A rental firm hires out robots that disinfect airport halls, clinics and stations overnight. It needs an autonomous disinfection spraying robot that drives itself round a hall and fills the air with a dry fog of hydrogen peroxide solution. Hirers' staff fill it, start it and drag it about, and they are careless with it. Leaks must not reach the electrics. The robot must stop before a stair edge, and anyone must be able to stop it by hand. One technician should change the battery within ten minutes with hand tools.

It returns by itself to the firm's 24 V docks. Each dock has two sprung pads 67 mm apart, 82 mm above the floor, and an infrared beacon between them.

It is a premium product: reliability comes before price, but cost still counts. The maker is a small builder of sheet-metal and formed-plastic equipment. It cannot pay for injection moulds at this volume, and it assembles by hand.

| Need | Target or limit |
|---|---|
| Yearly volume | 150 |
| Fog | 3 kg/h, droplets under 10 microns |
| Supply | 24 V, 210 W on average |
| Run on one charge and one fill | 4 h |
| Rated load of liquid | 16 kg |
| Speed on clear floor | 0.8 m/s |
| Floors | 5 degree ramps, 10 mm sills |
| Turning | on the spot in a 700 mm aisle |
| Overall height | at most 1,450 mm |
| Fog released | at least 1,100 mm above the floor |
| Dry mass | at most 65 kg |
| Side push, 900 mm up | recovers from 50 N |

---

**What the shift asks for**

Four hours at 3 kg/h uses about 12 litres of dilute solution. At 210 W the same shift uses 840 Wh, which is 35 Ah at 24 V. I budget 55 kg dry, so the robot weighs 71 kg with its rated 16 kg of liquid.

On a 5 degree ramp the laden robot needs 71 × 9.81 × sin 5° = 61 N. With 140 mm tyres that is 2.1 N m a wheel. The other hard case is a 50 N push high on a narrow, tall machine.

**Turning inside a 700 mm aisle**

Two driven wheels on the centre line let the robot turn about its own axis. Moving them 130 mm to the rear would swing the nose, 226 mm ahead of centre, round a circle of 2 × (226 + 130) = 712 mm. That already blocks the aisle.

The track is 320 mm. At 340 mm the brake caps on the wheels would pass through the base cover. Four casters at ±100 by ±128 mm steady the robot in both directions; a single caster front and rear would give no sideways support.

**Keeping the drive wheels on the floor**

Six rigid wheels would hang the drive wheels over a dip. Each hub motor therefore sits in a milled aluminium carrier that slides ±10 mm on two 12 mm chromed posts. Two springs press it down with about 58 N each; with the wheel's own weight, each tyre carries about 152 N.

The tyre's middle stands 40 mm outboard of the posts. Plain bushes 57 mm long with a friction of 0.2 would add drag of 2 × 0.2 × 40 / 57 = 28% of the tyre's load, so I use ball bushings. An 8 mm steel cap clamps the axle's flats against a 16 mm bridge, which keeps the bushings parallel.

The motors are rated at 3 N m and peak at 8, against the 2.1 needed. Their spring-applied brakes hold 4 N m. A dead robot then takes 2 × 4 / 0.07 = 114 N to start it moving. Pushed 900 mm up, that tips it (103 N m against 540 × 0.128 = 69), so a sprung button with a small battery of its own must lift the brakes, which no lever can reach inside the hubs.

The springs take load off the casters: 540 − 304 leaves 236 N when dry. One side's casters lift at 236 × 0.1 / 0.9 = 26 N of side push, and the robot then leans on its springs. Softer springs would steady it but cost grip.

**Liquid above, electrics below**

Twelve litres in the 94 mm between the floor plate and the deck above needs 1,277 cm². The 428 mm plate has 1,439 cm², and the four caster wells take 346 of them before any wheel or battery is placed. The tank must go in the body, and the 6 kg battery lies low between the wheels.

Electronics stand in the waist between the two. A tray closes the neck above them. Columns and harness pass it in standpipes, and a spout and hose lead leaks to the floor. The tray holds only about a litre, so a large leak depends on that hose.

**Making a dry fog**

A pressure nozzle would need a pump or compressor that competes for the 210 W, and fine droplets need fine orifices that clog. I choose a bought atomiser with six discs at 1.7 MHz and 3 L/h.

The discs need a steady depth of liquid, which a falling tank level cannot give. A submerged pump lifts 1 L/min into a shallow chamber on the tank, and an overflow pipe holds it at 65 mm. A 2 mm weep hole empties the chamber when the pump stops.

The blower's mouth is 22 mm above the liquid, behind a splash guard. Air and fog go past a baffle and up a 56 mm mast, and condensate runs back down it. The nine outlets and four slits open about 2,400 mm², more than the 1,655 mm² of the head's spigot, so the outlets are not the throttle.

The tank is HDPE, the chamber PP, and the seals on the liquid's path are mostly FKM.

**A frame that carries, shells that cover**

Three steel plates on posts make the chassis. Four 20 mm columns carry the body, whose stainless side frames and panels form a box. The middle plate, 4 mm thick, is the weakest link, because each front post of the upper deck stands on it 56 mm from the nearest post below. With about 173 N of weight and 146 N from the side push, the moment is 319 × 56 = 17.9 N m. On a 60 mm strip that is 112 MPa, about half the yield stress of S235.

The skins are 3 mm ABS, vacuum-formed over cheap moulds. This asks for draft and open shapes, so the body is two halves bonded at the mast's axis, filled and painted. Flat covers, frames and brackets are laser-cut, and bent where needed. Posts are turned, and small freeform blends are printed in nylon. The tank is rotationally moulded, which suits a closed vessel at 150 a year.

**Seeing floors, people and edges**

The lidar looks out of a slot 166 mm above the floor. A round liner behind it hides the posts and leads and leaves about 270 degrees clear.

A depth camera behind the dark front window checks the floor ahead. With 0.2 s of delay and a ramp of 0.8 m/s², stopping from 0.8 m/s takes 0.16 + 0.40 = 0.56 m, inside the 1 m that must have been seen. On unseen floor the speed is 0.25 m/s and four front floor sensors take over; at a square edge the inner two lead the casters by 76 mm. At the worst slant the lead is 47 mm. The rear has four too, because a single one would let a caster cross a slanting edge unseen. Until the casters swing round, their wheels stand nearer the edge, by up to 18 + 18 / cos 38.5° = 41 mm when they point squarely at it. That leaves 6 mm, so reversing is held to 0.05 m/s. After reversing or turning, the front casters can stand likewise, so on unseen floor the controller must also start forward at 0.05 m/s until they trail, and must let them trail before it heads down a ramp.

The stop button has two channels. Either cuts drives and fog and closes the brakes, while the computer stays on.

**Cables that meet water and travel**

The base's leads rise inside the slot liner. The harness to the body leaves the waist through a grommet, dips to the tray so that drops fall off, and parts at three plugs behind the right cover. Each motor's lead is clipped to its carrier, and a loop beyond the clip takes the travel.

Motors, casters, lidar, camera, battery, computer, driver, screen, atomiser, pump, blower and drain valve are bought.

**Building it and getting back in**

The chassis is built upwards from the floor plate and tried while its plugs are open. The waist follows, then the painted body, bolted from below through the battery's bay. The fog unit is leak-tested on a bench and slides in from the left; the 254 mm tank passes a 272 mm frame opening. Filler, mast, head and side covers follow; lidar, battery and hatch come last.

The battery drops out on its tray after four screws, and fuses lie behind a rear hatch. A wheel is slower to reach, because the floor plate must come off.

**Check against the brief**

- **Volume of 150:** met; no piece needs an injection mould.
- **Fog output and droplet size:** to be tested. The atomiser is rated for the output.
- **24 V:** met; seven cells in series give 7 × 3.6 = 25 V.
- **210 W and 4 h:** missed at full output, slightly on the fill. Atomiser, pump, blower, computer, screen, lidar, camera and brakes draw 201.5 W, which leaves 8.5 W for driving, boards and converter losses. The converter alone loses 8 W at 95%, so fogging without a pause will exceed 210 W, and the battery has no reserve for ageing. Its six parallel cells would each need 35 / 6 = 5.8 Ah, where 5 is usual. The brakes must be held open on less current; half would save 12 W, if their maker allows it below the rated 20 V. A measured run must size a larger battery, and its bay must gain room, because the casters swing close to the corners. Of the 12 litres, 188 × 112 × 39 − 120 × 72 × 36 mm³ = 0.5 litre stays in the chamber below the discs, so a fill at full output lasts at most 11.5 / 3 = 3.8 h. Up to 200 × 180 × 12 mm³ = 0.4 litre more lies too low for the pump's inlet, so the tank must hold 13 litres. Room for that has yet to be found between the tie rods and the frame panels.
- **16 kg of liquid:** met by calculation as a steady load, at 112 MPa against 235 in the middle plate; if jolts prove too much, it must be thicker. But the tank holds only 12 litres, and the firm must be asked whether it wants 16 kg aboard.
- **0.8 m/s:** met on floor already seen; the motors' 11.4 rad/s × 0.07 m gives 0.80 m/s.
- **5 degree ramp:** met on torque; the tyres need a friction of 0.2.
- **10 mm sill:** missed from rest; to be tested on the move. From rest the laden casters need about 204 N, and the tyres give 152 N at a friction of 0.5, so it needs a run-up. I expect up to 9.5 degrees of pitch at full speed. To avoid a fall the controller slows it for sills; the speed has to be tested. If none both climbs and stays upright, the casters must be larger.
- **700 mm aisle:** met; the turning circle is 494 mm. The filler's lip reaches 21 mm past the bumper's circle, and no bumper guards the rear. That guard is missed: the lip and the base beside the contacts need safety edges. At 8 mm thick they widen the circle to about 510 mm, and they must not meet a dock before the contacts do, so their place has to be worked out from the docks' shape.
- **Height:** met at 1,307 mm.
- **Fog release:** met; the lowest opening is about 1,283 mm up.
- **Dry mass:** 55 kg budgeted; to be weighed.
- **50 N side push:** to be tested; I estimate recovery up to 65 N. Casters that point inward can cost 540 × 0.018 / 0.9 = 11 N of it; if too little is left, they must stand wider.
- **Dock:** met in position, with homing to be tested; contacts 67 mm apart and 82 mm up, with the receiver between. Charging isn't shown: the pack needs 29.4 V, and the firm must say what its docks give. At a plain 24 V the power board would need a step-up charger. The filler's lip overhangs the contacts by about 30 mm, so a dock must end below it, 640 mm up.
- **Stopping at an edge:** to be tested, above all in reverse and on ramps. When it is laden on a 5 degree down ramp, the slipping brakes give 2 × 3 / 0.07 = 86 N, which leaves 25 N to stop 71 kg; from 0.25 m/s it would need at least 89 mm against a lead of 76 mm. On an unseen down ramp it therefore keeps to 0.05 m/s. If the brakes close within 0.07 s, it gains 0.06 m/s and rolls 6 mm, then stops in 71 × 0.11² / (2 × 25) = 0.017 m. That is 23 mm in all, against 47 at the worst slant; from 0.1 m/s it would be 45, which a slightly weak brake would overrun. On the level, 0.25 m/s takes 0.25 × 0.07 + 71 × 0.25² / (2 × 86) = 0.043 m. That is 4 mm short of the worst slant's lead, so slower or weaker brakes would force a lower speed. In reverse on the level it needs 0.05 × 0.07 + 71 × 0.05² / (2 × 86) = 0.005 m of its 6 mm, and it never backs down a ramp. The brakes' delay has to be measured.
- **Stop by hand:** met; the button beside the mast, 0.93 m up, is red on a yellow ring, because a grey one would not be known at sight.
- **Dragging a dead robot:** missed until the brakes' release is designed. Its button must lie in reach of whoever pushes, and its battery needs room and a way to be charged.
- **Leaks:** to be tested with the hose in place.
- **Battery in ten minutes:** missed with hand tools alone, because one technician cannot safely lift 55 kg onto a stand. A hand-cranked lift must raise it, with two arms in the lidar's slot under the upper deck, since forks find no room beneath the robot; a catch must hold the unscrewed tray. Both have to be designed; with them, the time is to be tested.
- **Cost:** not costed.

The model that follows still lacks the brakes' release, the larger battery and tank, the safety edges at the rear, the lift and the tray's catch. They hold up its release.

design.py (build123d, millimetres) builds the pieces and their assembly, and ends with product, the parts list, where each made piece names the folder of its shop programs. Its other words: bodies: what moves as one, the first standing still; joins: how the copies of a body hold; joints: a tree, each at 0 in the pose drawn; holds_by: the pair that keeps a setting, or hand, or load; stops: copies that meet at the end of a range; rolls: how it runs on the floor; springs: their two ends; cables: drawn only; order: each copy with the way it comes from, and how far; show: about six seconds of the product at work; comes_out: pulls right out; along: threaded on before the wire is fixed; in_place: wound, tied or threaded where it sits; carries: the load of its use; yearly: how many are made in a year; spec: the ratings, loads, sizes and flows of such a product; drives: what moves each axis; tools: tool points with their payload. Part 1 of 4:

FILE: design.py
"""Fogging disinfection robot. It faces -y; its left side, with the knob, is +x."""
import functools
import math

from build123d import *


WALL = 3  # formed ABS shells and flat covers
BOND = 0.15  # glue line
CLEAR = {3: 3.4, 4: 4.5, 5: 5.5, 6: 6.6, 8: 9}
CORE = {6: 5, 8: 6.8}
SINK = {3: 6.7, 4: 9}  # countersinks for ISO 10642


def polar(r, angle):
    return r * math.cos(math.radians(angle)), r * math.sin(math.radians(angle))


def corners(x, y, centre=(0, 0)):
    return [(centre[0] + i * x, centre[1] + j * y) for i in (1, -1) for j in (-1, 1)]


WHEEL_D, WHEEL_W, TRACK = 140, 42, 320
AXLE_Z, AXLE_D, AXLE_FLATS, AXLE_END = WHEEL_D / 2, 15, 12, 111
BRAKE_D, BRAKE_Z, BRAKE_L, BRAKE_CAP_D, BRAKE_CAP_END = 70, 16.8, 17, 78, 37  # under the hub's outer cap, from the wheel's middle
MOTOR_LEAD_D, MOTOR_LEAD_X, MOTOR_PLUG_X, MOTOR_LOOP = 7, 89, 94, 66  # the lead turns with R21 and stays 7.5 from the battery
CLIP_Y, CLIP_W, CLIP_TAB, CLIP_T, CAP_TONGUE = 30, 8, 10, 2, (21, 74)
CLIP_SCREW_X = MOTOR_LEAD_X + CLIP_TAB
TRAVEL = 10
GUIDE_X, GUIDE_Y, GUIDE_D, GUIDE_SEAT = 120, 48, 12, 6
GUIDE_GROUND_D, GUIDE_CHROME = GUIDE_D - 0.04, 10  # microns of hard chrome, which bring it to f6
CARRIER_W, CARRIER_L, CARRIER_Z, CARRIER_H = 31, 127, 56, 36
SLOT_W, SLOT_H = AXLE_D + 0.1, AXLE_Z + AXLE_FLATS / 2 - CARRIER_Z
CAP_T, CAP_HOLE = SLOT_H - AXLE_FLATS, 14  # the cap lies under the axle, flush with the carrier
STEP_L, STEP_H = 56, CAP_T + 0.5
BUSH_D, BUSH_L, BUSH_SHOULDER, BUSH_WAY = 21, 57, 2, 14  # ball bushing LM12LUU
PAD_D, PAD_WALL = 20, 4.2
SPRING_D, SPRING_WIRE, SPRING_COILS, SPRING_FREE = 28, 2.5, 5, 60
CASTERS, CASTER_D, CASTER_W, CASTER_H, CASTER_TRAIL, CASTER_HOLES = corners(100, 128), 65, 22, 85, 18, (23, 19)
CASTER_ROOM, CASTER_GAP = 105, 68

# ---- Chassis: all of it
FLOOR_R, FLOOR_Z, FLOOR_T = 214, 34, 10  # its edge backs the base cover behind the bumper
FLOOR_TOP, BAR_T = FLOOR_Z + FLOOR_T, 6
BAR_TOP = CASTER_H + BAR_T
DECK_R, DECK_Z, DECK_T = 182, 138, 4
DECK_TOP = DECK_Z + DECK_T
UPPER_R, UPPER_Z, UPPER_T = 165, 186, 5
UPPER_TOP = UPPER_Z + UPPER_T
GUIDES = corners(GUIDE_X, GUIDE_Y)
DECK_POSTS, BAR_PROPS = corners(135, 91) + corners(58, 150), corners(152, 84)  # a post to each side of a caster
BAR_OUTLINE = [(162, 74), (162, 96), (132, 156), (96, 160), (48, 180)]
LINER_Y, LINER_R = 35, 115
SLOT_POSTS = corners(65, 75, (0, LINER_Y))
COLUMNS, DRIVER_WAY = corners(75, 62), 16  # four M8, driven from below through the battery's bay
POST_D, COLUMN_D = 16, 20
SPRING_Z, BUSH_Z = CARRIER_Z + CARRIER_H, CARRIER_Z + BUSH_SHOULDER
BUMP_Z = BUSH_Z + BUSH_L + TRAVEL
CABLE_WAYS = [((0, -43), 22), ((0, 112), 44)]
LEAK_WAY, LEAK_OUTLET, LEAK_HOLE = (-86, 90), (-14, 138), 13
CLIFFS, CLIFF_D = [polar(197, a - 90) for a in (-58, -19, 19, 58, 122, 161, 199, 238)], 18  # floor sensors, M18 x 1: one to each side of a caster
BATTERY, BATTERY_HOLES, BATTERY_THREAD, BATTERY_ROOM = (156, 140, 95), corners(62, 56), 9, 2  # 7 x 6 cells 21700
BATTERY_RECESS, BATTERY_PLUG_Y, BATTERY_PINS, BATTERY_PIN = (36, 28, 26), 56, [(-8, 0), (8, 0)], (8, 12)
BATTERY_PLUG_HOLES, PLUG_FLANGE = [(-23, 0), (23, 0)], 3
TRAY, TRAY_T, TRAY_HOLES = (204, 140), 3, corners(92, 52)
LIDAR_Y, LIDAR_D, LIDAR_BASE, LIDAR_H = -130, 70, 20, 38
LIDAR_HOLES = [polar(26, a) for a in (30, 150, 270)]
LIDAR_PLATE, LIDAR_PLATE_T, LIDAR_WELL, LIDAR_PLUG_D = 72, 3, 76, 18  # the lidar goes in from below, on its plate
LIDAR_PLATE_HOLES = corners(30, 30)[:3]  # three corners, so that it fits one way only

# ---- Boards and bought electronics
BOARD_T, BOARD_LIFT = 1.6, 8
POWER_BOARD, SENSOR_BOARD, FOG_BOARD, EYE_BOARD, GAUGE_BOARD = (150, 92), (130, 50), (100, 70), (44, 60), (44, 124)
SENSOR_HOLES = corners(59, 19)
POWER_HOLES, FOG_HOLES, EYE_HOLES, GAUGE_HOLES = corners(70, 41) + [(22, -18)], corners(45, 30), [(-16, 0), (16, 0)], corners(17, 30)
POWER_PLUGS = {"battery": (8, -32), "drives": (36, -32), "dock": (-59, -34), "socket": (-59, -19), "fog": (-63, -5),
               "switch": (-38, 39), "logic": (-14, 40), "stop": (4, 41), "sensors": (31, 41), "brakes": (57, 41)}
SENSOR_PLUGS = {"power": (-34, 18), "computer": (-6, 18), "body": (12, 18), "rear": (38, 18), "cliffs": (-42, -18), "sonars": (-20, -18), "bumper": (42, -18), "lidar": (14, -18)}
FOG_PLUGS = {"power": (-28, -27), "computer": (-4, -27), "converter": (24, -27), "unit": (-20, 27), "cover": (20, 27)}
EYE_PLUG, GAUGE_PLUGS = (0, 18), {"fog board": (9, -56), "knob": (-9, -56)}
COMPUTER_AT, COMPUTER_HOLES = (0, -102), corners(61, 12, (0, -13))
DRIVER_AT, DRIVER_HOLES = (0, 18), corners(70, 24)
CONVERTER_AT, CONVERTER_HOLES = (-115, 0), [(0, -43), (0, 43)]
UNIT_FLANGE = 4
SHELF, SHELF_T, SHELF_LIFT = (150, 58), 3, 35  # it carries the sensor board over the wheel driver
SHELF_Z = UPPER_TOP + UNIT_FLANGE + SHELF_LIFT
UNIT_HOLES = [(at[0] + x, at[1] + y) for at, holes in ((COMPUTER_AT, COMPUTER_HOLES), (CONVERTER_AT, CONVERTER_HOLES)) for x, y in holes]
SHELF_POSTS = [(DRIVER_AT[0] + x, DRIVER_AT[1] + y) for x, y in DRIVER_HOLES]
FOG_BOARD_X, POWER_BOARD_Z = 114, 245
BRACKET_Y, BRACKET_T, BRACKET_FOOT, BRACKET_SCREWS = 80, 3, 22, [(-42, 94), (42, 94)]

# ---- Base cover, lidar slot and waist
BASE_R, BASE_Z, BASE_TOP, BASE_ARC, BASE_DRAFT, BASE_EDGE = 218, 40, DECK_TOP + WALL, 330, 2.5, 16
BASE_CENTRE = Vector(BASE_R, BASE_Z) - Vector(polar(BASE_ARC, BASE_DRAFT))
COVER_HOLES = corners(77, 145)
SONAR_Z, SONAR_ANGLES, SONAR_PITCH, SONAR_D = 85, (-68, -32, 0, 32, 68), 19, 16
STRIP_T, STRIP_H, STRIP_END, STRIP_ANGLE = 1, 24, 11.5, 37.7
BUMPER_ANGLE, END_CAP_ANGLE, BUMPER_H, BUMPER_T, LEAD_Z = 96, 100, 14, 8, 60
CONTACT_ANGLES, CONTACT_Z, SWITCH_ANGLE, SOCKET_ANGLE, PANEL_Z = (171, 189), 82, 170, 160, 114  # switch and socket keep clear of filler and drain
SWITCH_D, SOCKET_D, SOCKET_RIM, RECEIVER_D, CONTACT_L = 20, 16, (20, 4), 10, 19
DISH_R, DISH_H = 186, 9
DISH_TOP, ROOF_T = BASE_TOP + DISH_H, 5
LINER_H = UPPER_Z - ROOF_T - DISH_TOP - BOND - 0.5
ROOF_HOLES, TYRE_RELIEF = corners(90, 118), (32, 36, 1.5)
WAIST_R, WAIST_SIDE_Z, WAIST_FRONT_Z, WAIST_REAR_Z, WAIST_SAG, WAIST_TRIM = 182, 307, 347, 327, 2, 3
WAIST_HOLES, WAIST_FLANGE_T = corners(93, 71), 6
HATCH_Z, HATCH_OPENING, HATCH_SIZE, HATCH_T, HATCH_GAP, HATCH_SEAL_T, HATCH_SCREW_X, HATCH_NUT_D = 249, (108, 82), (144, 98), 2.5, 1, 1.5, 64, 6  # over the fuses
NECK_R, NECK_Z, NECK_H, NECK_PLAY = 135, 294, 82, 0.4
BAND_H, BLEND_EDGE, BLEND_REACH, BLEND_ANGLE = 14, 1.2, 4.8, 89.6  # the band shows between the waist and the blend under the body
BLENDS = {"left": -45, "right": -135}  # at the front; those at the rear are the same pieces turned round
NECK_NOTCH_ANGLE, NECK_NOTCH_H = 30, 22  # clears the side frames
DRIP_Z, DRIP_T, SPOUT_AT, SPOUT_D, SPOUT_WALL, SPOUT_L = 325, 5, (-112, 26), 8, 1, 20
HARNESS_WAY = (-98, -8)  # over the potted converter
STANDPIPES, STANDPIPE_D, STANDPIPE_H = corners(81, 65) + [HARNESS_WAY], 50, 33  # round the columns and the harness
STANDPIPE_TOP, BOOT_D, BOOT_T = DRIP_Z + STANDPIPE_H, 54, 3
HARNESS_LEADS = [(polar(9, 45 * k), d) for k, d in enumerate((3, 3, 4, 5, 5, 4, 4, 3))] + [((0, 0), 4)]  # place in the grommet, and diameter

# ---- Body: a crowned section run round a stadium
BODY_R, ARC_LOW, ARC_HIGH = 180, 488, 733
CROWN_R, CROWN_X, CORNER_R, FLANK = 1000, 114, 36, 58
COVER_R, COVER_X, LEDGE_Z = 151, 140, 360
COVER_SCREWS = [(0, 876), (-130, 791), (130, 791), (-144, 600), (144, 600), (-132, 435), (132, 435)]
LEDGE_SCREW = (0, 374)
VENT_AT, VENT_L, VENT_W, VENT_PITCH, VENT_ROWS = (3, 523), 128, 4, 9.4, 11
GAUGE_Z, GAUGE_L, GAUGE_W = 621, 236, 38
LEVEL_Z, LEVEL_L, LEVEL_W = 657, 102, 15
KNOB_Z, KNOB_D, LAMP_Z, KNOB_PLATE_TOP = 541, 30, 565, 576
KNOB_H, KNOB_BORE, POINTER = 15, (5.95, 10), (4.75, 11.25, 1.5)
POT_LUG = 7.8  # keeps the potentiometer from turning
PORT_Y, PORT_Z, PLUG_Z = -47, 782, 763
LABEL_W, LABEL_Z, LABEL_H, LABEL_T = 250, 548, 116, 0.3
CHEST_Z = 721
EYE_Z, EYE_X, EYE_SIZE, WINDOW_Y, WINDOW_SIZE = 816, 54, (18, 55), -188, (186, 80)
VISOR_FACE, VISOR_DEPTH, VISOR_DRAFT = (194, 89), 84, 6
VISOR_SHOULDERS, VISOR_ROUNDING = (8, 13, 3), 8  # at the ends, below and above; the depth over which they swell
EYES = [(-EYE_X, 0), (EYE_X, 0)]
VISOR_SCREWS, VISOR_LEAD = [(-26, 5), (26, 5)], (0, 41)  # on the face; x and angle above the level
EYE_CARRIER_T, EYE_SCREWS = 8, [(x + u, v) for x, _ in EYES for u, v in EYE_HOLES]
EYE_BOARD_DEPTH, BOSS_D, BOSS_THREAD, BOSS_DEPTH = WALL + EYE_CARRIER_T, 10, 10, 13
CAMERA_SIZE, CAMERA_TILT, CAMERA_HOLES, CAMERA_EAR = (26, 18, 12), 35, [(-17, 0), (17, 0)], 2  # it looks down at the floor ahead through the dark window
CAMERA_BRACKET_W, CAMERA_BRACKET_T, CAMERA_LEG, CAMERA_SET = 44, 2, 24, 14
CAMERA_BEND, CAMERA_FOOT, CAMERA_SCREWS, CAMERA_OPENING = 30, 12, [(-12, 37), (12, 37)], ((0, 5), (38, 36))  # on the face
LEVEL_PANE, GAUGE_CARRIER_T, GAUGE_STEPS = (LEVEL_W + 8, LEVEL_L + 8), 8, 10
SCREEN_ANGLE, SCREEN_OUT, SCREEN_SIZE, SCREEN_BODY = 39, 198, (211, 155), (188, 128, 10)
SCREEN_BEZEL, SCREEN_SCREWS, SCREEN_FRAME_T = 2, corners(90, 71), 6
HUMP_DEPTH, HUMP_DRAFT = 58, 14
STOP_AT, STOP_D = (77, -5), 19
STOP_RING_D, STOP_RING_T = 38, 1  # yellow, under the button's flange

# ---- Body frame: all of it
FRAME_T, SIDE_T, FRAME_OPEN_R, FRAME_TOP = 4, 5, 136, 400
FRAME_X = COVER_X - SIDE_T
PANEL_Y, PANEL_T, PANEL_Z0, PANEL_Z1, PANEL_FLANGE = 132, 3, 474, 746, 19
PANEL_SCREWS = [(s * 144, z) for s in (1, -1) for z in (500, 570, 650, 720)]
PANEL_WINDOWS = [((0, 575), (220, 94)), ((57, 690), (106, 80))]
BODY_FLOOR_Y, BODY_FLOOR_SCREWS = 98, [(-80, 385), (80, 385)]
RIB_Z, RIB_T, RIB_X, RIB_SCREW = (510, 630), 10, 110, 90
INSERT_DEPTH = 12
SEAM_X, SEAM_T, SEAM_ANGLE = (58, 130), 2.5, 16

# ---- Fog unit: all of it
CRADLE_T, CRADLE_X = 6, 139
CRADLE_TOP = FRAME_TOP + CRADLE_T
KEEPER_L, KEEPER_H, KEEPER_T, KEEPER_SCREWS = 262, 20, 3, [(-125, 417), (125, 417)]
TANK_X, TANK_L, TANK_Y, TANK_Z, TANK_TOP, TANK_WALL = 12, 208, 127, CRADLE_TOP, 676, 4  # holds 12 litres
SUMP_Z, SUMP_D, SUMP_L = 415, 28, 92  # a gutter in the tank's floor, which leads to the drain
TANK_MOUTH_AT, TANK_MOUTH = (56, -27), (72, 130)
TIE_RODS, TIE_L, TIE_HOLE, TIE_TUBE_D, TIE_TUBE_WALL = corners(112, 88, (TANK_X, 0)), 305, 9, 14, 2
TANK_GASKET_T, TANK_GASKET_W, LID_GASKET_T, LID_GAP = 6, 10, 3, 2  # silicone sponge, squeezed by a third
FILL_ANGLE, FILL_D, FILL_BORE, FILL_L, GROMMET_D = 30, 32, 26, 98, 38
FILL_GROOVE_D, FILL_GROOVE = 30, (-8.5, 3.5)  # the grommet snaps into it
FILL_COLLAR_D, FILL_COLLAR_Z = 46, 52
FILL_SEAL_Z, FILL_SEAL_CORD, FILL_SEAL_GROOVE = 57, 2.5, (FILL_D + 4, 3.2)
CAP_H, CAP_THREAD, CAP_PITCH, CAP_PLUG, CAP_RELIEF = 12, 48, 2, 12, (45, 3)
CAP_SEAL_D, CAP_SEAT, FILL_THREAD_L = 50, (54.8, 2.1), 16
FILLER = Plane((-30, 110, 646), x_dir=(1, 0, 0), z_dir=(0, *polar(1, FILL_ANGLE)))
BOWL_Y, BOWL_Z, BOWL_D, BOWL_H, BOWL_BORE, BOWL_DEPTH = 211, 664, 60, 62, 46, 42  # upright, with its mouth out past the screen
BOWL_THREAD, BOWL_CORE = 12, (4.2, 14.5)
LIP_D, LIP_H, LIP_GAP, LIP_WALL, LIP_SLOPE, LIP_DRAIN = 68, 13, 2, 2, 3, (28, 5)  # the lip's drain lies outside the base
DRAIN = Plane((TANK_X - TANK_L / 2, 0, SUMP_Z), x_dir=(0, 1, 0), z_dir=(-1, 0, 0))
DRAIN_THREAD, DRAIN_PITCH, DRAIN_BORE, DRAIN_BOSS_L = 20.955, 1.814, 19.15, 14  # G1/2
DRAIN_WASHER_T, DRAIN_WASHER_GAP = 1.5, 1.25
HOSE_D, HOSE_BORE, HOSE_BEND, ELBOW_D, ELBOW_REACH, ELBOW_ARM = 12, 9, 45, 17, 14, 24
VALVE_DEPTH, VALVE_SHANK, VALVE_BALL_Z, VALVE_BORE, VALVE_L = 26, 12, 14, 8, 40
SPIGOT_THREAD, SPIGOT_PITCH, SPIGOT_L = 13.157, 1.337, 9  # G1/4, for the cap or a drain hose
CHAMBER_Z, CHAMBER_FLOOR_T = 695, 15
CHAMBER, CHAMBER_R, CHAMBER_T, CHAMBER_H = (200, 124), 20, 6, 127
RIM, RIM_T, LID_T, LID_SPACER_D = (226, 150), 8, 6, 7
LID_Z = CHAMBER_Z + CHAMBER_H + RIM_T + LID_GAP
LID_SCREWS = [(x, s * 68) for x in (-75, 0, 75) for s in (-1, 1)] + [(-106, 0), (106, 0)]
FEED_AT, OVERFLOW_AT, FLOAT_AT, PUMP_LEAD_AT = (62, 15), (50, -28), (68, -77), (36, -77)
WALL_LEAD_X, WALL_LEAD_Z = -60, 805
LIQUID_DEPTH, FEED_D, OVERFLOW_D, PIPE_WALL, PUMP_Z, PUMP_H = 65, 12, 20, 2, TANK_Z + TANK_WALL + 4, 54
WEEP_D, WEEP_Z = 2, CHAMBER_Z + 2  # empties the chamber into the tank when the pump stops
ATOMISER_AT, ATOMISER_HOLES, ATOMISER_THREAD = (-25, 0), [(0, -43), (0, 43)], 10.2
ATOMISER_SCREWS = [(ATOMISER_AT[0] + x, y) for x, y in ATOMISER_HOLES]
BLOWER_Z, BLOWER_HOLES, BLOWER_BORE = 801, corners(16, 16), 38  # its mouth is 22 above the liquid
GUARD_GAP, GUARD_Z, GUARD_W = 18, 773, 70
PLUG_BRACKET_X, PLUG_BRACKET_W, PLUG_BRACKET_STEP, PLUG_BRACKET_TOP = -111, 160, 437, 596
SPEAKER_AT, SPEAKER_HOLES = (-48, 523), [(-26, 0), (26, 0)]
HARNESS_PLUGS, HARNESS_PLUG, PLUG_HOLES = {"unit": (62, 548), "cover": (32, 548), "body": (2, 548)}, (24, 60, 20), [(0, -35), (0, 35)]
CABLE_TIE_HOLES = corners(6, 5, (67, 465))
BAFFLE_W, BAFFLE_H, BAFFLE_L, BAFFLE_T = 86, 32, 84, 3

# ---- Mast and head
MAST_D, MAST_WALL, MAST_Z, MAST_TOP, MAST_PLAY = 56, 2, LID_Z + 4, 1218, 0.25
SOCKET_R, SOCKET_H, SOCKET_SEAL_Z, SOCKET_SCREW_Z, SEAL_GROOVE = 37, 25, 10, 19, (MAST_D + 3.3, 2.7)
MAST_LEAD = (0.9, 2.5)  # a lead-in of 20 degrees for the O-ring
COLLAR_D, COLLAR_Z, COLLAR_H = 112, 897, 17
HEAD_R, HEAD_Z, HEAD_RIM_Z, DOME_H, HEAD_NECK_D = 95, 1222, 1268, 37, 54
DOME_R = (HEAD_R**2 + DOME_H**2) / (2 * DOME_H)
OUTLET_RING, OUTLET_D, OUTLET_BORE, SLIT_R, SLIT_W, SLIT_ANGLE = 44, 15, 12, 74, 4, 66


# ================================================================ helpers
def rod(d, z0, z1, at=((0, 0),), mode=Mode.ADD):
    with Locations(*[(x, y, z0) for x, y in at]):
        Cylinder(d / 2, z1 - z0, align=(Align.CENTER, Align.CENTER, Align.MIN), mode=mode)


def bore(d, z0, z1, at=((0, 0),)):
    rod(d, z0, z1, at, Mode.SUBTRACT)


def drill_point(d, z, at=((0, 0),)):
    with Locations(*[(x, y, z) for x, y in at]):
        Cone(d / 2, 0, 0.3 * d, align=(Align.CENTER, Align.CENTER, Align.MIN), mode=Mode.SUBTRACT)


def block(length, width, z0, z1, at=((0, 0),), mode=Mode.ADD):
    with Locations(*[(x, y, z0) for x, y in at]):
        Box(length, width, z1 - z0, align=(Align.CENTER, Align.CENTER, Align.MIN), mode=mode)


def holes(d, at):
    with Locations(*at):
        Circle(d / 2, mode=Mode.SUBTRACT)


def countersunk(thread, z, at):
    """Through holes for countersunk screws whose heads lie flush at z."""
    with Locations(*[(x, y, z) for x, y in at]):
        CounterSinkHole(CLEAR[thread] / 2, SINK[thread] / 2, counter_sink_angle=90)


def profile(*points):
    """Half section (radius, height) of a round piece."""
    with BuildSketch(Plane.XZ) as sketch:
        with BuildLine():
            Polyline(*points, close=True)
        make_face()
    return sketch.sketch


def bent_strip(plane, line, t):
    """Section of bent sheet about its middle line, with an inside radius of one thickness."""
    with BuildSketch(plane) as sketch:
        with BuildLine():
            middle = FilletPolyline(*line, radius=1.5 * t, mode=Mode.PRIVATE)
            offset(middle, t / 2, kind=Kind.INTERSECTION, mode=Mode.ADD)
        make_face()
        for end, before in ((line[0], line[1]), (line[-1], line[-2])):
            way = (Vector(end) - Vector(before)).normalized()
            with Locations(Vector(end) + way * t / 2):
                Rectangle(t, 1.2 * t, rotation=math.degrees(math.atan2(way.Y, way.X)), mode=Mode.SUBTRACT)
    return sketch.sketch


def stadium(r, floor=None):
    """The side outline of the body at radius r, in y and z, cut off below floor."""
    with BuildSketch() as sketch:
        with Locations((0, (ARC_LOW + ARC_HIGH) / 2)):
            SlotCenterToCenter(ARC_HIGH - ARC_LOW, 2 * r, rotation=90)
        if floor:
            split(bisect_by=Plane.ZX.offset(floor))
            fillet(sketch.vertices().group_by(Axis.Y)[0], 12)
    return sketch.sketch


def base_radius(z, lift=0):
    return BASE_CENTRE.X + math.sqrt((BASE_ARC + lift) ** 2 - (z - BASE_CENTRE.Y) ** 2)


def base_seat(angle, z, lift=0):
    """A place on the base cover, angle from the front, with z along its normal."""
    rise = math.degrees(math.asin((z - BASE_CENTRE.Y) / BASE_ARC))
    return Rot(0, 0, angle) * Pos(0, -base_radius(z), z) * Rot(90 - rise, 0, 0) * Pos(0, 0, lift)


def body_seat(x, angle, lift=0, z=ARC_HIGH):
    """A place on the body's crown; angle runs from the rear (0) over the top to the front (180)."""
    lean = math.degrees(math.asin(x / CROWN_R))
    return Pos(0, 0, z) * Rot(angle - 90, 0, 0) * Pos(0, 0, BODY_R - CROWN_R) * Rot(0, lean, 0) * Pos(0, 0, CROWN_R + lift)


def dome_seat(r, angle, lift=0):
    return Pos(0, 0, DOME_H - DOME_R) * Rot(0, 0, angle) * Rot(0, math.degrees(math.asin(r / DOME_R)), 0) * Pos(0, 0, DOME_R + lift)


def side(x):
    """Places a flat piece that is drawn in y and z, from x outward to +x."""
    return Plane.YZ.offset(x).location


FLIP = Rot(180, 0, 0)
TWIN = [(-SONAR_PITCH / 2, 0), (SONAR_PITCH / 2, 0)]
CHEST = body_seat(0, 180, z=CHEST_Z)
SCREEN = body_seat(0, SCREEN_ANGLE, SCREEN_OUT - BODY_R)
STOP = body_seat(STOP_AT[0], 90 - math.degrees(math.asin(STOP_AT[1] / BODY_R)))
FACE = Pos(0, WINDOW_Y, EYE_Z) * Rot(90, 0, 0)
VISOR_WAY = body_seat(VISOR_LEAD[0], 180 - VISOR_LEAD[1])
CAMERA_KNEE = FACE * Pos(0, CAMERA_BEND, -EYE_BOARD_DEPTH - CAMERA_BRACKET_T / 2) * Rot(CAMERA_TILT, 0, 0)
CAMERA = CAMERA_KNEE * Pos(0, -CAMERA_SET, -CAMERA_BRACKET_T / 2) * FLIP
BOWL = Pos(FILLER.origin.X, BOWL_Y, BOWL_Z)
BOWL_PORT = BOWL.inverse() * FILLER.location
LIDAR_SEAT = Pos(0, LIDAR_Y, DECK_Z)
BATTERY_PLUG = Pos(0, BATTERY_PLUG_Y, DECK_Z) * FLIP
MOTOR_PLUGS = [Pos(s * MOTOR_PLUG_X, 0, DECK_Z) * FLIP for s in (1, -1)]
DECK_PLUG_HOLES = [(x, BATTERY_PLUG_Y + y) for x, y in BATTERY_PLUG_HOLES] + [(s * MOTOR_PLUG_X, y) for s in (1, -1) for _, y in PLUG_HOLES]
BLOWER = Plane((-CHAMBER[0] / 2, 0, BLOWER_Z), x_dir=(0, 1, 0), z_dir=(-1, 0, 0)).location
WALL_LEAD = Plane((WALL_LEAD_X, -CHAMBER[1] / 2, WALL_LEAD_Z), x_dir=(1, 0, 0), z_dir=(0, -1, 0)).location
BRACKET = Plane((0, BRACKET_Y, POWER_BOARD_Z), x_dir=(-1, 0, 0), z_dir=(0, 1, 0)).location
PLUG_BRACKET = Plane((PLUG_BRACKET_X, 0, 0), x_dir=(0, -1, 0), z_dir=(-1, 0, 0)).location
VALVE = body_seat(0, -math.degrees(math.asin((ARC_LOW - SUMP_Z) / (BODY_R - VALVE_DEPTH))), z=ARC_LOW)
DRAIN_ELBOW = DRAIN.location * Pos(0, 0, DRAIN_BOSS_L + DRAIN_WASHER_GAP)
HOSE_ELBOW = VALVE * Rot(0, 180, 0) * Pos(0, 0, VALVE_DEPTH - ELBOW_REACH)
BOSS_MITRE = math.degrees(math.asin((EYE_Z + VISOR_SCREWS[0][1] - ARC_HIGH) / BODY_R))
BOSS_L = body_seat(VISOR_SCREWS[0][0], 180 - BOSS_MITRE, BOND).position.Y - WINDOW_Y - EYE_BOARD_DEPTH
OUTLET_SEATS = [dome_seat(0, 0)] + [dome_seat(OUTLET_RING, 45 * k) for k in range(8)]
# Round holes of the formed shells: place and diameter
BASE_HOLES = [(base_seat(a, SONAR_Z) * Pos(*p), SONAR_D) for a in SONAR_ANGLES for p in TWIN] + [(base_seat(a, CONTACT_Z), 6.5) for a in CONTACT_ANGLES]
BASE_HOLES += [(base_seat(SWITCH_ANGLE, PANEL_Z), SWITCH_D + 0.3), (base_seat(SOCKET_ANGLE, PANEL_Z), SOCKET_D + 0.3)] + [(base_seat(s * END_CAP_ANGLE, LEAD_Z), 6) for s in (1, -1)]
BASE_HOLES += [(base_seat(180, PANEL_Z) * Pos(*p), SONAR_D) for p in TWIN] + [(base_seat(180, CONTACT_Z), RECEIVER_D + 0.2)]
FRONT_HOLES = [(CHEST * Pos(*p), SONAR_D) for p in TWIN] + [(VISOR_WAY, 14)]
REAR_HOLES = [(body_seat(0, SCREEN_ANGLE), 40), (VALVE, 21.5)]


# ================================================================ chassis
def lidar_well(y):
    with Locations((0, y)):
        RectangleRounded(LIDAR_WELL, LIDAR_WELL, 6, mode=Mode.SUBTRACT)


def make_floor_plate():
    with BuildPart() as part:
        with BuildSketch() as plan:
            Circle(FLOOR_R)
            with Locations((TRACK / 2, 0), (-TRACK / 2, 0)):
                RectangleRounded(WHEEL_W + 8, WHEEL_D + 8, 6, mode=Mode.SUBTRACT)
            with Locations(*[(s * (TRACK + BRAKE_CAP_END) / 2, 0) for s in (1, -1)]):
                RectangleRounded(BRAKE_CAP_END + 6, BRAKE_CAP_D + 6, 6, mode=Mode.SUBTRACT)
            lidar_well(LIDAR_Y)
            holes(CASTER_ROOM, CASTERS)  # room for the casters to swivel
            for x, y in CASTERS:
                with Locations(Pos(x, y) * Rot(0, 0, math.degrees(math.atan2(y, x)))):
                    Rectangle(CASTER_ROOM, CASTER_GAP, align=(Align.MIN, Align.CENTER), mode=Mode.SUBTRACT)
            fillet([v for v in plan.vertices() if abs(math.hypot(v.X, v.Y) - FLOOR_R) < 0.01 and abs(v.Y) > 1], 3)
            RectangleRounded(BATTERY[0] + 2 * BATTERY_ROOM, BATTERY[1] + 2 * BATTERY_ROOM, 6, mode=Mode.SUBTRACT)  # the battery goes in from below
            holes(DRIVER_WAY, COLUMNS)
            holes(CLEAR[6], GUIDES + BAR_PROPS)
            holes(6, TRAY_HOLES)
            holes(CLIFF_D, CLIFFS)
            holes(LEAK_HOLE, [LEAK_OUTLET])
        extrude(amount=FLOOR_T)
        bore(GUIDE_D, FLOOR_T - GUIDE_SEAT, FLOOR_T, GUIDES)  # H7 seats, which set the guide posts' pitch
    return part.part


def make_caster_bar():
    """Drawn for the rear; the front one is the same piece turned round."""
    with BuildPart() as part:
        with BuildSketch() as plan:
            Polygon(*BAR_OUTLINE, *[(-x, y) for x, y in BAR_OUTLINE[::-1]], align=None)
            fillet(plan.vertices(), 6)
            lidar_well(-LIDAR_Y)  # at the rear the drip tray's hose passes it
            holes(5, [p for x, y in CASTERS if y > 0 for p in corners(*CASTER_HOLES, (x, y))])
            holes(CLEAR[6], [p for p in DECK_POSTS + BAR_PROPS if p[1] > 0])
        extrude(amount=BAR_T)
    return part.part


def post(d, length, thread):
    """A round post with a tapped hole in each end."""
    with BuildPart() as part:
        rod(d, 0, length)
        chamfer(part.edges().filter_by(GeomType.CIRCLE), 0.5)
        for across, depth in zip((thread, CORE[thread]), thread_depths(thread, length)):
            bore(across, 0, depth)
            bore(across, length - depth, length)
    return part.part


def thread_depths(thread, length):
    """Of the thread and of its core hole."""
    depth = min(2.5 * thread, length / 2 - 4.5)
    return depth, depth + thread / 2


def make_bar_spacer():
    return post(POST_D, CASTER_H - FLOOR_TOP, 6)


def make_guide_post():
    return post(GUIDE_GROUND_D, DECK_Z - FLOOR_TOP + GUIDE_SEAT, 6)


def make_deck_post():
    return post(POST_D, DECK_Z - BAR_TOP, 6)


def make_slot_post():
    return post(POST_D, UPPER_Z - DECK_TOP, 6)


def make_column():
    return post(COLUMN_D, FRAME_TOP - FRAME_T - UPPER_TOP, 8)


def make_wheel_carrier():
    """A deep bridge over the axle keeps the two bushes parallel when the cap is drawn up."""
    with BuildPart() as part:
        with BuildSketch():
            RectangleRounded(CARRIER_W, CARRIER_L, 5)
            holes(BUSH_WAY, [(0, -GUIDE_Y), (0, GUIDE_Y)])
            holes(CLEAR[6], [(0, -CAP_HOLE), (0, CAP_HOLE)])
        extrude(amount=CARRIER_H)
        bore(BUSH_D, BUSH_SHOULDER, CARRIER_H, [(0, -GUIDE_Y), (0, GUIDE_Y)])  # H7
        mouths = part.edges().filter_by(GeomType.CIRCLE).group_by(Axis.Z)[-1]
        chamfer([e for e in mouths if abs(e.radius - BUSH_D / 2) < 0.01], 0.5)
        block(CARRIER_W, STEP_L, 0, STEP_H, mode=Mode.SUBTRACT)
        block(CARRIER_W, SLOT_W, 0, SLOT_H, mode=Mode.SUBTRACT)  # the axle's flats lie between this roof and the cap
    return part.part


def make_axle_cap():
    """Its tongue lies under the bend of the motor's lead, and carries the lead's clip."""
    with BuildPart() as part:
        with BuildSketch() as plan:
            with Locations((-1, 0)):
                Rectangle(CARRIER_W + 2, STEP_L - 3)
            with Locations((-CARRIER_W / 2 - 1, 0)):
                Rectangle(*CAP_TONGUE, align=(Align.MAX, Align.CENTER))
            fillet(plan.vertices(), 2.5)
            holes(6, [(0, -CAP_HOLE), (0, CAP_HOLE)])
            holes(3, [(CLIP_SCREW_X - GUIDE_X, s * CLIP_Y) for s in (1, -1)])
        extrude(amount=CAP_T)
    return part.part


def tube(d, wall, length):
    with BuildPart() as part:
        rod(d, 0, length)
        bore(d - 2 * wall, 0, length)
    return part.part


def make_spring():
    return tube(SPRING_D, SPRING_WIRE, DECK_Z - SPRING_Z)


def make_bump_stop():
    """Polyurethane of 90 Shore A; it also centres the spring's upper end."""
    return tube(PAD_D, PAD_WALL, DECK_Z - BUMP_Z)


def make_droop_pad():
    return tube(PAD_D, PAD_WALL, CARRIER_Z - FLOOR_TOP - TRAVEL)


def make_battery_tray():
    """Its tongue shuts the lidar's well; the bay drains past its edges."""
    with BuildPart() as part:
        with BuildSketch() as plan:
            Rectangle(*TRAY)
            Rectangle(LIDAR_WELL + 8, LIDAR_WELL / 2 + 4 - LIDAR_Y, align=(Align.CENTER, Align.MAX))
            fillet(plan.vertices(), 8)
            holes(CLEAR[6], TRAY_HOLES)
            holes(CLEAR[5], BATTERY_HOLES)
        extrude(amount=TRAY_T)
    return part.part


def make_lidar_plate():
    with BuildPart() as part:
        with BuildSketch():
            RectangleRounded(LIDAR_PLATE, LIDAR_PLATE, 5)
            holes(CLEAR[3], LIDAR_HOLES)
            holes(CLEAR[4], LIDAR_PLATE_HOLES)
            holes(LIDAR_PLUG_D, [(0, 0)])
        extrude(amount=LIDAR_PLATE_T)
    return part.part


def cable_ways():
    for at, d in CABLE_WAYS:
        holes(d, [at])
    holes(LEAK_HOLE, [LEAK_WAY])


def make_lidar_deck():
    with BuildPart() as part:
        with BuildSketch():
            Circle(DECK_R)
            with Locations((TRACK / 2 + 15, 0), (-TRACK / 2 - 15, 0)):
                RectangleRounded(WHEEL_W + 38, 88, 6, mode=Mode.SUBTRACT)
            holes(CLEAR[6], GUIDES + DECK_POSTS + SLOT_POSTS)
            holes(LIDAR_D + 1, [(0, LIDAR_Y)])
            holes(4, COVER_HOLES + [(x, LIDAR_Y + y) for x, y in LIDAR_PLATE_HOLES])
            holes(3, DECK_PLUG_HOLES)
            holes(DRIVER_WAY, COLUMNS)
            cable_ways()
        extrude(amount=DECK_T)
    return part.part


def make_upper_deck():
    with BuildPart() as part:
        with BuildSketch():
            Circle(UPPER_R)
            holes(CLEAR[6], SLOT_POSTS)
            holes(CLEAR[8], COLUMNS)
            holes(4, UNIT_HOLES + SHELF_POSTS + WAIST_HOLES + ROOF_HOLES + BRACKET_SCREWS)
            holes(3, [(FOG_BOARD_X - y, x) for x, y in FOG_HOLES])
            cable_ways()
        extrude(amount=UPPER_T)
    return part.part


def make_board_shelf():
    """It also shields the sensor board from the wheel driver."""
    with BuildPart() as part:
        with BuildSketch():
            RectangleRounded(*SHELF, 4)
            holes(CLEAR[4], DRIVER_HOLES)
            holes(3, SENSOR_HOLES)
        extrude(amount=SHELF_T)
    return part.part


BRACKET_LINE = [(BRACKET_Y + BRACKET_FOOT, UPPER_TOP + BRACKET_T / 2), (BRACKET_Y - BRACKET_T / 2, UPPER_TOP + BRACKET_T / 2), (BRACKET_Y - BRACKET_T / 2, POWER_BOARD_Z + POWER_BOARD[1] / 2)]


def make_board_bracket():
    """It stands the power board behind the hatch."""
    way, d = CABLE_WAYS[1]
    with BuildPart() as part:
        extrude(bent_strip(Plane.YZ, BRACKET_LINE, BRACKET_T), POWER_BOARD[0] / 2, both=True)
        bore(CLEAR[4], UPPER_TOP, UPPER_TOP + BRACKET_T, BRACKET_SCREWS)
        bore(d + 5, UPPER_TOP, UPPER_TOP + BRACKET_T, [way])
        with Locations(BRACKET):
            bore(3, -BRACKET_T, 0, POWER_HOLES)
    return part.part


# ================================================================ base covers and waist
@functools.cache
def base_form(inset, bottom=BASE_Z):
    top = BASE_TOP - inset
    with BuildPart() as part:
        with BuildSketch(Plane.XZ) as section:
            with BuildLine():
                ThreePointArc(*[(base_radius(z, -inset), z) for z in (bottom, SONAR_Z, top)])
                Polyline((base_radius(top, -inset), top), (0, top), (0, bottom), (base_radius(bottom, -inset), bottom))
            make_face()
            fillet(section.vertices().group_by(Axis.Y)[-1].sort_by(Axis.X)[-1], BASE_EDGE - inset)
        revolve(axis=Axis.Z)
    return part.part.rotate(Axis.Z, 37)


def base_opening():
    """The base cover's top is cut away, but for a ledge and four ears"""
    with BuildSketch() as sketch:
        Circle(176)
        RectangleRounded(TRACK + WHEEL_W + 4, 70, 14)
        for x, y in COVER_HOLES:
            with Locations(Pos(1.1 * x, 1.1 * y) * Rot(0, 0, math.degrees(math.atan2(y, x)))):
                SlotCenterToCenter(0.2 * math.hypot(x, y), 24, mode=Mode.SUBTRACT)
        fillet([v for v in sketch.vertices() if abs(math.hypot(v.X, v.Y) - 176) < 0.01 and abs(v.Y) > 50], 7)
    return sketch.sketch


def drilled(places):
    for place, d in places:
        with Locations(place):
            Cylinder(d / 2, 16, mode=Mode.SUBTRACT)


def make_base_cover():
    opening = Pos(0, 0, DECK_TOP - 2) * base_opening()
    with BuildPart() as part:
        add(base_form(0))
        add(base_form(WALL), mode=Mode.SUBTRACT)
        extrude(opening, 10, mode=Mode.SUBTRACT)
        bore(CLEAR[4], DECK_TOP - 1, BASE_TOP + 1, COVER_HOLES)
        drilled(BASE_HOLES)
    return part.part


def base_band(z0, z1, lift0, lift1):
    """Section of a band that lies on the base cover."""
    heights = (z0, (z0 + z1) / 2, z1)
    with BuildSketch(Plane.XZ) as sketch:
        with BuildLine():
            inner = ThreePointArc(*[(base_radius(z, lift0), z) for z in heights])
            outer = ThreePointArc(*[(base_radius(z, lift1), z) for z in heights])
            Line(inner @ 0, outer @ 0)
            Line(inner @ 1, outer @ 1)
        make_face()
    return sketch.sketch


def make_sonar_strip():
    with BuildPart() as part:
        with BuildSketch(Plane(base_seat(-STRIP_ANGLE, SONAR_Z, BOND + STRIP_T / 2) * Rot(0, 90, 0))):
            Rectangle(STRIP_T, STRIP_H)
        revolve(axis=Axis.Z, revolution_arc=2 * STRIP_ANGLE)
        fillet(part.edges().sort_by(SortBy.LENGTH)[:4], STRIP_END)
        drilled([(base_seat(a, SONAR_Z) * Pos(*p), SONAR_D + 0.5) for a in SONAR_ANGLES[1:-1] for p in TWIN])
    return part.part


def make_bumper_cap():
    """Drawn at the front; it hides the bumper's lead."""
    half = END_CAP_ANGLE - BUMPER_ANGLE - 0.1
    section = Rot(0, 0, -90 - half) * base_band(BASE_Z, BASE_Z + 29, BOND, BUMPER_T + 1)
    with BuildPart() as part:
        revolve(section, Axis.Z, 2 * half)
        fillet(part.faces().sort_by(Axis.Y)[0].edges(), 2)
        with Locations(base_seat(0, LEAD_Z - 6)):
            Box(22, 20, 12, mode=Mode.SUBTRACT)
        with Locations(base_seat(0, LEAD_Z - 11)):
            Box(40, 4, 7, mode=Mode.SUBTRACT)
    return part.part


def make_charge_contact():
    with BuildPart() as part:
        revolve(profile((0, -CONTACT_L), (2.4, -CONTACT_L), (3, 0.6 - CONTACT_L), (3, 0), (12, 0), (12, 2), (11, 3), (0, 3)), Axis.Z)
    return part.part


@functools.cache
def dish_form(inset, bottom=0):
    r = DISH_H + 1
    centre = Vector(DISH_R - math.sqrt(r**2 - 1), -1)
    rim = (centre.X + math.sqrt((r - inset) ** 2 - 1), 0)
    with BuildPart() as part:
        with BuildSketch(Plane.XZ):
            with BuildLine():
                RadiusArc((centre.X, DISH_H - inset), rim, r - inset)
                Polyline(rim, *[(rim[0] - 0.15 * bottom, bottom)] * bool(bottom), (0, bottom), (0, DISH_H - inset), (centre.X, DISH_H - inset))
            make_face()
        revolve(axis=Axis.Z)
    return part.part


def tyre_reliefs():
    """Under the slot floor, over the crown of each tyre"""
    with BuildSketch() as sketch:
        with Locations((TRACK / 2, 0), (-TRACK / 2, 0)):
            RectangleRounded(*TYRE_RELIEF[:2], 5.5)
    return sketch.sketch


DISH_HOLES = [((0, LIDAR_Y), LIDAR_D + 4), *CABLE_WAYS, (LEAK_WAY, LEAK_HOLE), *[(p, POST_D + 1) for p in SLOT_POSTS], *[(p, DRIVER_WAY) for p in COLUMNS]]


def make_slot_floor():
    reliefs = Pos(0, 0, DISH_H - WALL + TYRE_RELIEF[2]) * tyre_reliefs()
    with BuildPart() as part:
        add(dish_form(0))
        add(dish_form(WALL), mode=Mode.SUBTRACT)
        split(bisect_by=Plane.XY.offset(2 * BOND))
        for at, d in DISH_HOLES:
            bore(d, 0, DISH_H + 1, [at])
        bore(CLEAR[4], 0, DISH_H + 1, COVER_HOLES)
        extrude(reliefs, -WALL, mode=Mode.SUBTRACT)
    return part.part


def make_slot_liner():
    return tube(2 * LINER_R, WALL, LINER_H)


def make_slot_roof():
    with BuildPart() as part:
        with BuildSketch():
            Circle(WAIST_R + 0.5)
            holes(POST_D + 0.4, SLOT_POSTS + COLUMNS)
            holes(CLEAR[4], ROOF_HOLES)
            holes(6, BRACKET_SCREWS)  # room for their tips
            cable_ways()
        extrude(amount=ROOF_T)
    return part.part


def waist_radius(z, top, inset):
    rise, taper = top - UPPER_Z, WAIST_R - NECK_R
    u = (z - UPPER_Z) / rise
    return WAIST_R - taper * u - 4 * WAIST_SAG * u * (1 - u) - inset * math.hypot(1, (taper + 4 * WAIST_SAG * (1 - 2 * u)) / rise)

def waist_outline(z, inset):
    """The waist is round at its foot and oval higher up, so its edge waves round the neck."""
    a, front, rear = [waist_radius(z, top, inset) for top in (WAIST_SIDE_Z, WAIST_FRONT_Z, WAIST_REAR_Z)]
    points = [(polar(a, t)[0], polar((rear + front) / 2, t)[1] + (rear - front) / 2, z) for t in range(90, 450, 10)]
    return Wire([Edge.make_spline(points, periodic=True, parameters=list(range(37)))])


def waist_form(inset, bottom=UPPER_Z, top=WAIST_FRONT_Z + 10):
    return Solid.make_loft([waist_outline(z, inset) for z in (bottom, (bottom + top) / 2, top)])


def waist_edge(y):
    """Height of the top edge, trimmed back from where the wall would run out against the neck band."""
    end_z, share = WAIST_FRONT_Z if y < 0 else WAIST_REAR_Z, (y / NECK_R) ** 2
    side, end = (1 - share) / (WAIST_SIDE_Z - UPPER_Z), share / (end_z - UPPER_Z)
    return (side * WAIST_SIDE_Z + end * end_z) / (side + end) - WAIST_TRIM


def hatch_outline(size, r, inner=None):
    """Seen from the rear."""
    with BuildSketch(Plane.XZ) as sketch:
        with Locations((0, HATCH_Z)):
            RectangleRounded(*size, r)
            if inner:
                RectangleRounded(*inner, 9, mode=Mode.SUBTRACT)
    return sketch.sketch


def hatch_opening():
    return hatch_outline(HATCH_OPENING, 9)


def waist_seat(x, z):
    """A place on the waist's rear, with z along its normal."""
    skin = waist_form(0, UPPER_Z + BOND).faces().sort_by(SortBy.AREA)[-1]
    point, normal = max(skin.find_intersection_points(Axis((x, 0, z), (0, 1, 0))), key=lambda hit: hit[0].Y)
    return Plane(point, z_dir=normal).location


HATCH_SEATS = [waist_seat(s * HATCH_SCREW_X, HATCH_Z) for s in (1, -1)]


def make_waist():
    opening = hatch_opening()
    with BuildPart() as part:
        add(waist_form(0, UPPER_Z + BOND))
        add(waist_form(WALL, UPPER_Z - 5, WAIST_FRONT_Z + 15), mode=Mode.SUBTRACT)
        bore(2 * NECK_R + 0.2, UPPER_Z, WAIST_FRONT_Z + 20)
        with BuildSketch(Plane.YZ):
            with BuildLine():
                edge = Spline([(y, waist_edge(y)) for y in range(-140, 141, 20)])
                Polyline(edge @ 1, (140, WAIST_FRONT_Z + 20), (-140, WAIST_FRONT_Z + 20), edge @ 0)
            make_face()
        extrude(amount=WAIST_R, both=True, mode=Mode.SUBTRACT)
        extrude(opening, WAIST_R, dir=(0, 1, 0), mode=Mode.SUBTRACT)
        drilled([(seat, HATCH_NUT_D) for seat in HATCH_SEATS])
    return part.part


def waist_patch(outline, lift, t, places=()):
    """A patch of thickness t that lies lift above the waist."""
    with BuildPart() as part:
        extrude(outline, WAIST_R + 10, dir=(0, 1, 0))
        add(waist_form(-lift - t, UPPER_Z + BOND), mode=Mode.INTERSECT)
        add(waist_form(-lift, UPPER_Z + BOND), mode=Mode.SUBTRACT)
        drilled(places)
    return part.part


def make_hatch():
    return waist_patch(hatch_outline(HATCH_SIZE, 14), HATCH_GAP, HATCH_T, [(seat, CLEAR[4]) for seat in HATCH_SEATS])


def make_hatch_seal():
    return waist_patch(hatch_outline([v + 10 for v in HATCH_OPENING], 13, [v + 2 for v in HATCH_OPENING]), (HATCH_GAP - HATCH_SEAL_T) / 2, HATCH_SEAL_T)


def make_waist_flange():
    edge = Pos(0, 0, -UPPER_TOP - WAIST_FLANGE_T) * Face(waist_outline(UPPER_TOP + WAIST_FLANGE_T, WALL + 0.05))
    with BuildPart() as part:
        with BuildSketch():
            add(edge)
            Circle(159, mode=Mode.SUBTRACT)
            for x, y in WAIST_HOLES:
                with Locations(Pos(1.16 * x, 1.16 * y) * Rot(0, 0, math.degrees(math.atan2(y, x)))):
                    SlotCenterToCenter(0.32 * math.hypot(x, y), 18)
            holes(CLEAR[4], WAIST_HOLES)
        extrude(amount=WAIST_FLANGE_T, dir=(0, 0, 1))
    return part.part


def make_neck_band():
    with BuildPart() as part:
        rod(2 * NECK_R, 0, NECK_H)
        bore(2 * (NECK_R - WALL), 0, NECK_H)
        with BuildSketch(Plane.XY.offset(NECK_H)):
            for middle in (0, 180):
                Polygon((0, 0), *[polar(2 * NECK_R, middle + s * NECK_NOTCH_ANGLE / 2) for s in (-1, 1)], align=None)
        extrude(amount=-NECK_NOTCH_H, mode=Mode.SUBTRACT)
    return part.part


def make_drip_tray():
    """It shuts the neck between the wet body and the electrics. The band is its rim, and its spout drains to the floor."""
    with BuildPart() as part:
        with BuildSketch():
            Circle(NECK_R - WALL - 0.05)
            holes(STANDPIPE_D + 0.2, STANDPIPES)
            holes(SPOUT_D + 0.2, [SPOUT_AT])
        extrude(amount=DRIP_T)
    return part.part


def make_standpipe():
    return tube(STANDPIPE_D, PIPE_WALL, STANDPIPE_H)


def make_column_boot():
    """It grips its column and lies on the standpipe, which is wide for the driver that reaches the waist's screw."""
    with BuildPart() as part:
        with BuildSketch():
            Circle(BOOT_D / 2)
            holes(COLUMN_D - 1, [(-math.dist(STANDPIPES[0], COLUMNS[0]), 0)])
        extrude(amount=BOOT_T)
    return part.part


def make_spout():
    return tube(SPOUT_D, SPOUT_WALL, SPOUT_L)


# ================================================================ body
CROWN_TURN = math.degrees(math.asin(CROWN_X / CROWN_R))
CORNER = Vector(0, BODY_R - CROWN_R) + Vector(polar(CROWN_R - CORNER_R, 90 - CROWN_TURN))


def body_section(inset):
    """Across the body's ring: a crown, two round corners and two flanks."""
    a = CORNER + Vector(polar(CORNER_R - inset, 90 - CROWN_TURN))
    b = CORNER + Vector(polar(CORNER_R - inset, 90 - FLANK))
    c = b + Vector(polar(42, -FLANK))
    right = [a, b, c, Vector(c.X + 35, 0)]
    left = [Vector(-p.X, p.Y) for p in right]
    with BuildSketch() as sketch:
        with BuildLine():
            ThreePointArc(left[0], (0, BODY_R - inset), a)
            RadiusArc(a, b, CORNER_R - inset)
            RadiusArc(left[1], left[0], CORNER_R - inset)
            Polyline(*right[1:], *left[:0:-1])
        make_face()
    return sketch.sketch.face()


@functools.cache
def body_form(inset, way):
    """The rear (way 1) or front (-1) half of the body as a solid."""
    section = Rot(0, 0, 90 - 90 * way) * body_section(inset)
    with BuildPart() as part:
        extrude(Pos(0, 0, ARC_LOW) * section, ARC_HIGH - ARC_LOW, dir=(0, 0, 1))
        revolve(Pos(0, 0, ARC_LOW) * section, Axis((0, 0, ARC_LOW), (-way, 0, 0)), 90)
        revolve(Pos(0, 0, ARC_HIGH) * section, Axis((0, 0, ARC_HIGH), (way, 0, 0)), 90)
    return part.part


STOP_HOLE = (STOP * Pos(0, 0, -WALL / 2)).position
TOP_HOLES = [((0, 0), COLLAR_D + 0.2), ((STOP_HOLE.X, STOP_HOLE.Y), STOP_D + 0.6)]


def shell(way, places):
    opening = Plane.YZ * stadium(COVER_R, LEDGE_Z)
    with BuildPart() as part:
        add(body_form(0, way))
        add(body_form(WALL, way), mode=Mode.SUBTRACT)
        split(bisect_by=Plane((0, way * BOND / 2, 0), z_dir=(0, way, 0)))  # the body is bonded from two halves
        extrude(opening, 220, both=True, mode=Mode.SUBTRACT)
        bore(2 * (NECK_R + NECK_PLAY), NECK_Z, ARC_LOW)
        for at, d in TOP_HOLES:
            bore(d, ARC_HIGH, ARC_HIGH + BODY_R + 5, [at])
        drilled(places)
        if way > 0:
            with Locations(FILLER.location):
                bore(FILL_D + 0.5, 50, 120)
    return part.part


def make_front_shell():
    return shell(-1, FRONT_HOLES)


def make_rear_shell():
    return shell(1, REAR_HOLES)


def flank(r):
    """How far the body's flank stands out at a radius."""
    start = CORNER + Vector(polar(CORNER_R, 90 - FLANK))
    return start.X + (start.Y - r) / math.tan(math.radians(FLANK))


def make_ledge():
    """Closes the lip that the body's flank makes under each side cover."""
    reach = lambda y: flank(math.hypot(y, ARC_LOW - LEDGE_Z))
    with BuildPart() as part:
        with BuildSketch():
            with BuildLine():
                Spline(*[(reach(y), y) for y in range(-76, 77, 19)])
                Polyline((reach(76), 76), (COVER_X, 76), (COVER_X, -76), (reach(76), -76))
            make_face()
        extrude(amount=WALL, dir=(0, 0, 1))
    return part.part


def underside(x, y):
    """Height of the body's underside."""
    r = BODY_R - CROWN_R + math.sqrt(CROWN_R**2 - x**2) if abs(x) < CROWN_X else CORNER.Y + math.sqrt(CORNER_R**2 - (abs(x) - CORNER.X) ** 2)
    return ARC_LOW - math.sqrt(r**2 - y**2)


def neck_blend(middle):
    """A quarter of the cove that runs the body into the neck, about its middle; its joints are filled with the shell's seam."""
    inner, body = NECK_R + NECK_PLAY, Rot(0, 0, -middle) * body_form(-0.05, -1)
    with BuildPart() as part:
        for turn in [BLEND_ANGLE * k / 10 for k in range(-5, 6)]:
            y = polar(inner, middle + turn)[1]
            low, lip, outer = waist_edge(y) + BAND_H, inner + BLEND_EDGE, inner + BLEND_REACH * (1 - y / inner)
            root, high, before = [underside(*polar(r, middle + turn)) for r in (lip, outer, outer - 1)]
            with BuildSketch(Plane.XZ.rotated((0, 0, turn))):
                with BuildLine():
                    cove = Bezier((lip, low), (lip, root - 2 * BLEND_EDGE), (outer, high - BLEND_EDGE * math.hypot(1, high - before)))
                    Polyline(cove @ 1, (outer, high + 2), (inner, high + 2), (inner, low), cove @ 0)
                make_face()
        loft()
        add(body, mode=Mode.SUBTRACT)
    return part.part


def make_left_blend():
    return neck_blend(BLENDS["left"])


def make_right_blend():
    return neck_blend(BLENDS["right"])


def make_shell_rib():
    section, back = body_section(WALL + 0.05), PANEL_Y + PANEL_T
    with BuildPart() as part:
        with BuildSketch():
            add(section)
            with Locations((0, back)):
                Rectangle(2 * RIB_X, 60, align=(Align.CENTER, Align.MIN), mode=Mode.INTERSECT)
        extrude(amount=RIB_T, dir=(0, 0, 1))
        with Locations(Pos(0, back, RIB_T / 2) * Rot(-90, 0, 0)):
            bore(5, 0, INSERT_DEPTH, [(-RIB_SCREW, 0), (RIB_SCREW, 0)])
            drill_point(5, INSERT_DEPTH, [(-RIB_SCREW, 0), (RIB_SCREW, 0)])
    return part.part


def make_seam_strip():
    """It backs the shell's seam beside the collar, and lines the two halves up."""
    outer, inner = body_section(WALL + 0.05), body_section(WALL + 0.05 + SEAM_T)
    with BuildPart() as part:
        with BuildSketch(Plane.XZ.rotated((SEAM_ANGLE / 2, 0, 0))):
            add(outer)
            add(inner, mode=Mode.SUBTRACT)
            with Locations((SEAM_X[0], BODY_R)):
                Rectangle(SEAM_X[1] - SEAM_X[0], 60, align=(Align.MIN, Align.CENTER), mode=Mode.INTERSECT)
        revolve(axis=-Axis.X, revolution_arc=SEAM_ANGLE)
        bore(STOP_D + 9, 0, BODY_R, [(STOP_HOLE.X, STOP_HOLE.Y)])
    return part.part


def make_side_frame():
    outer, inner = stadium(COVER_R + 0.5, LEDGE_Z - 2), stadium(FRAME_OPEN_R, FRAME_TOP)
    with BuildPart() as part:
        with BuildSketch():
            add(outer)
            add(inner, mode=Mode.SUBTRACT)
            holes(5, COVER_SCREWS + [LEDGE_SCREW])
        extrude(amount=SIDE_T)
        countersunk(4, SIDE_T, PANEL_SCREWS + BODY_FLOOR_SCREWS + KEEPER_SCREWS)
    return part.part


PANEL_LINE = [(x * (FRAME_X - PANEL_T / 2), PANEL_Y + y) for x, y in ((-1, PANEL_FLANGE), (-1, PANEL_T / 2), (1, PANEL_T / 2), (1, PANEL_FLANGE))]
BODY_FLOOR_LINE = [(x * (FRAME_X - FRAME_T / 2), FRAME_TOP - z) for x, z in ((-1, 22), (-1, FRAME_T / 2), (1, FRAME_T / 2), (1, 22))]
PLUG_BRACKET_LINE = [(x + KEEPER_T / 2, z) for x, z in ((-FRAME_X, CRADLE_TOP), (-FRAME_X, PLUG_BRACKET_STEP), (PLUG_BRACKET_X, PLUG_BRACKET_STEP), (PLUG_BRACKET_X, PLUG_BRACKET_TOP))]
GUARD_LINE = [(CHAMBER_T - CHAMBER[0] / 2 + x, z) for x, z in ((0, GUARD_Z), (GUARD_GAP, GUARD_Z), (GUARD_GAP, CHAMBER_Z + CHAMBER_H))]
BAFFLE_LINE = [(s * BAFFLE_W / 2, z) for s, z in ((-1, 0), (-1, -BAFFLE_H), (1, -BAFFLE_H), (1, 0))]
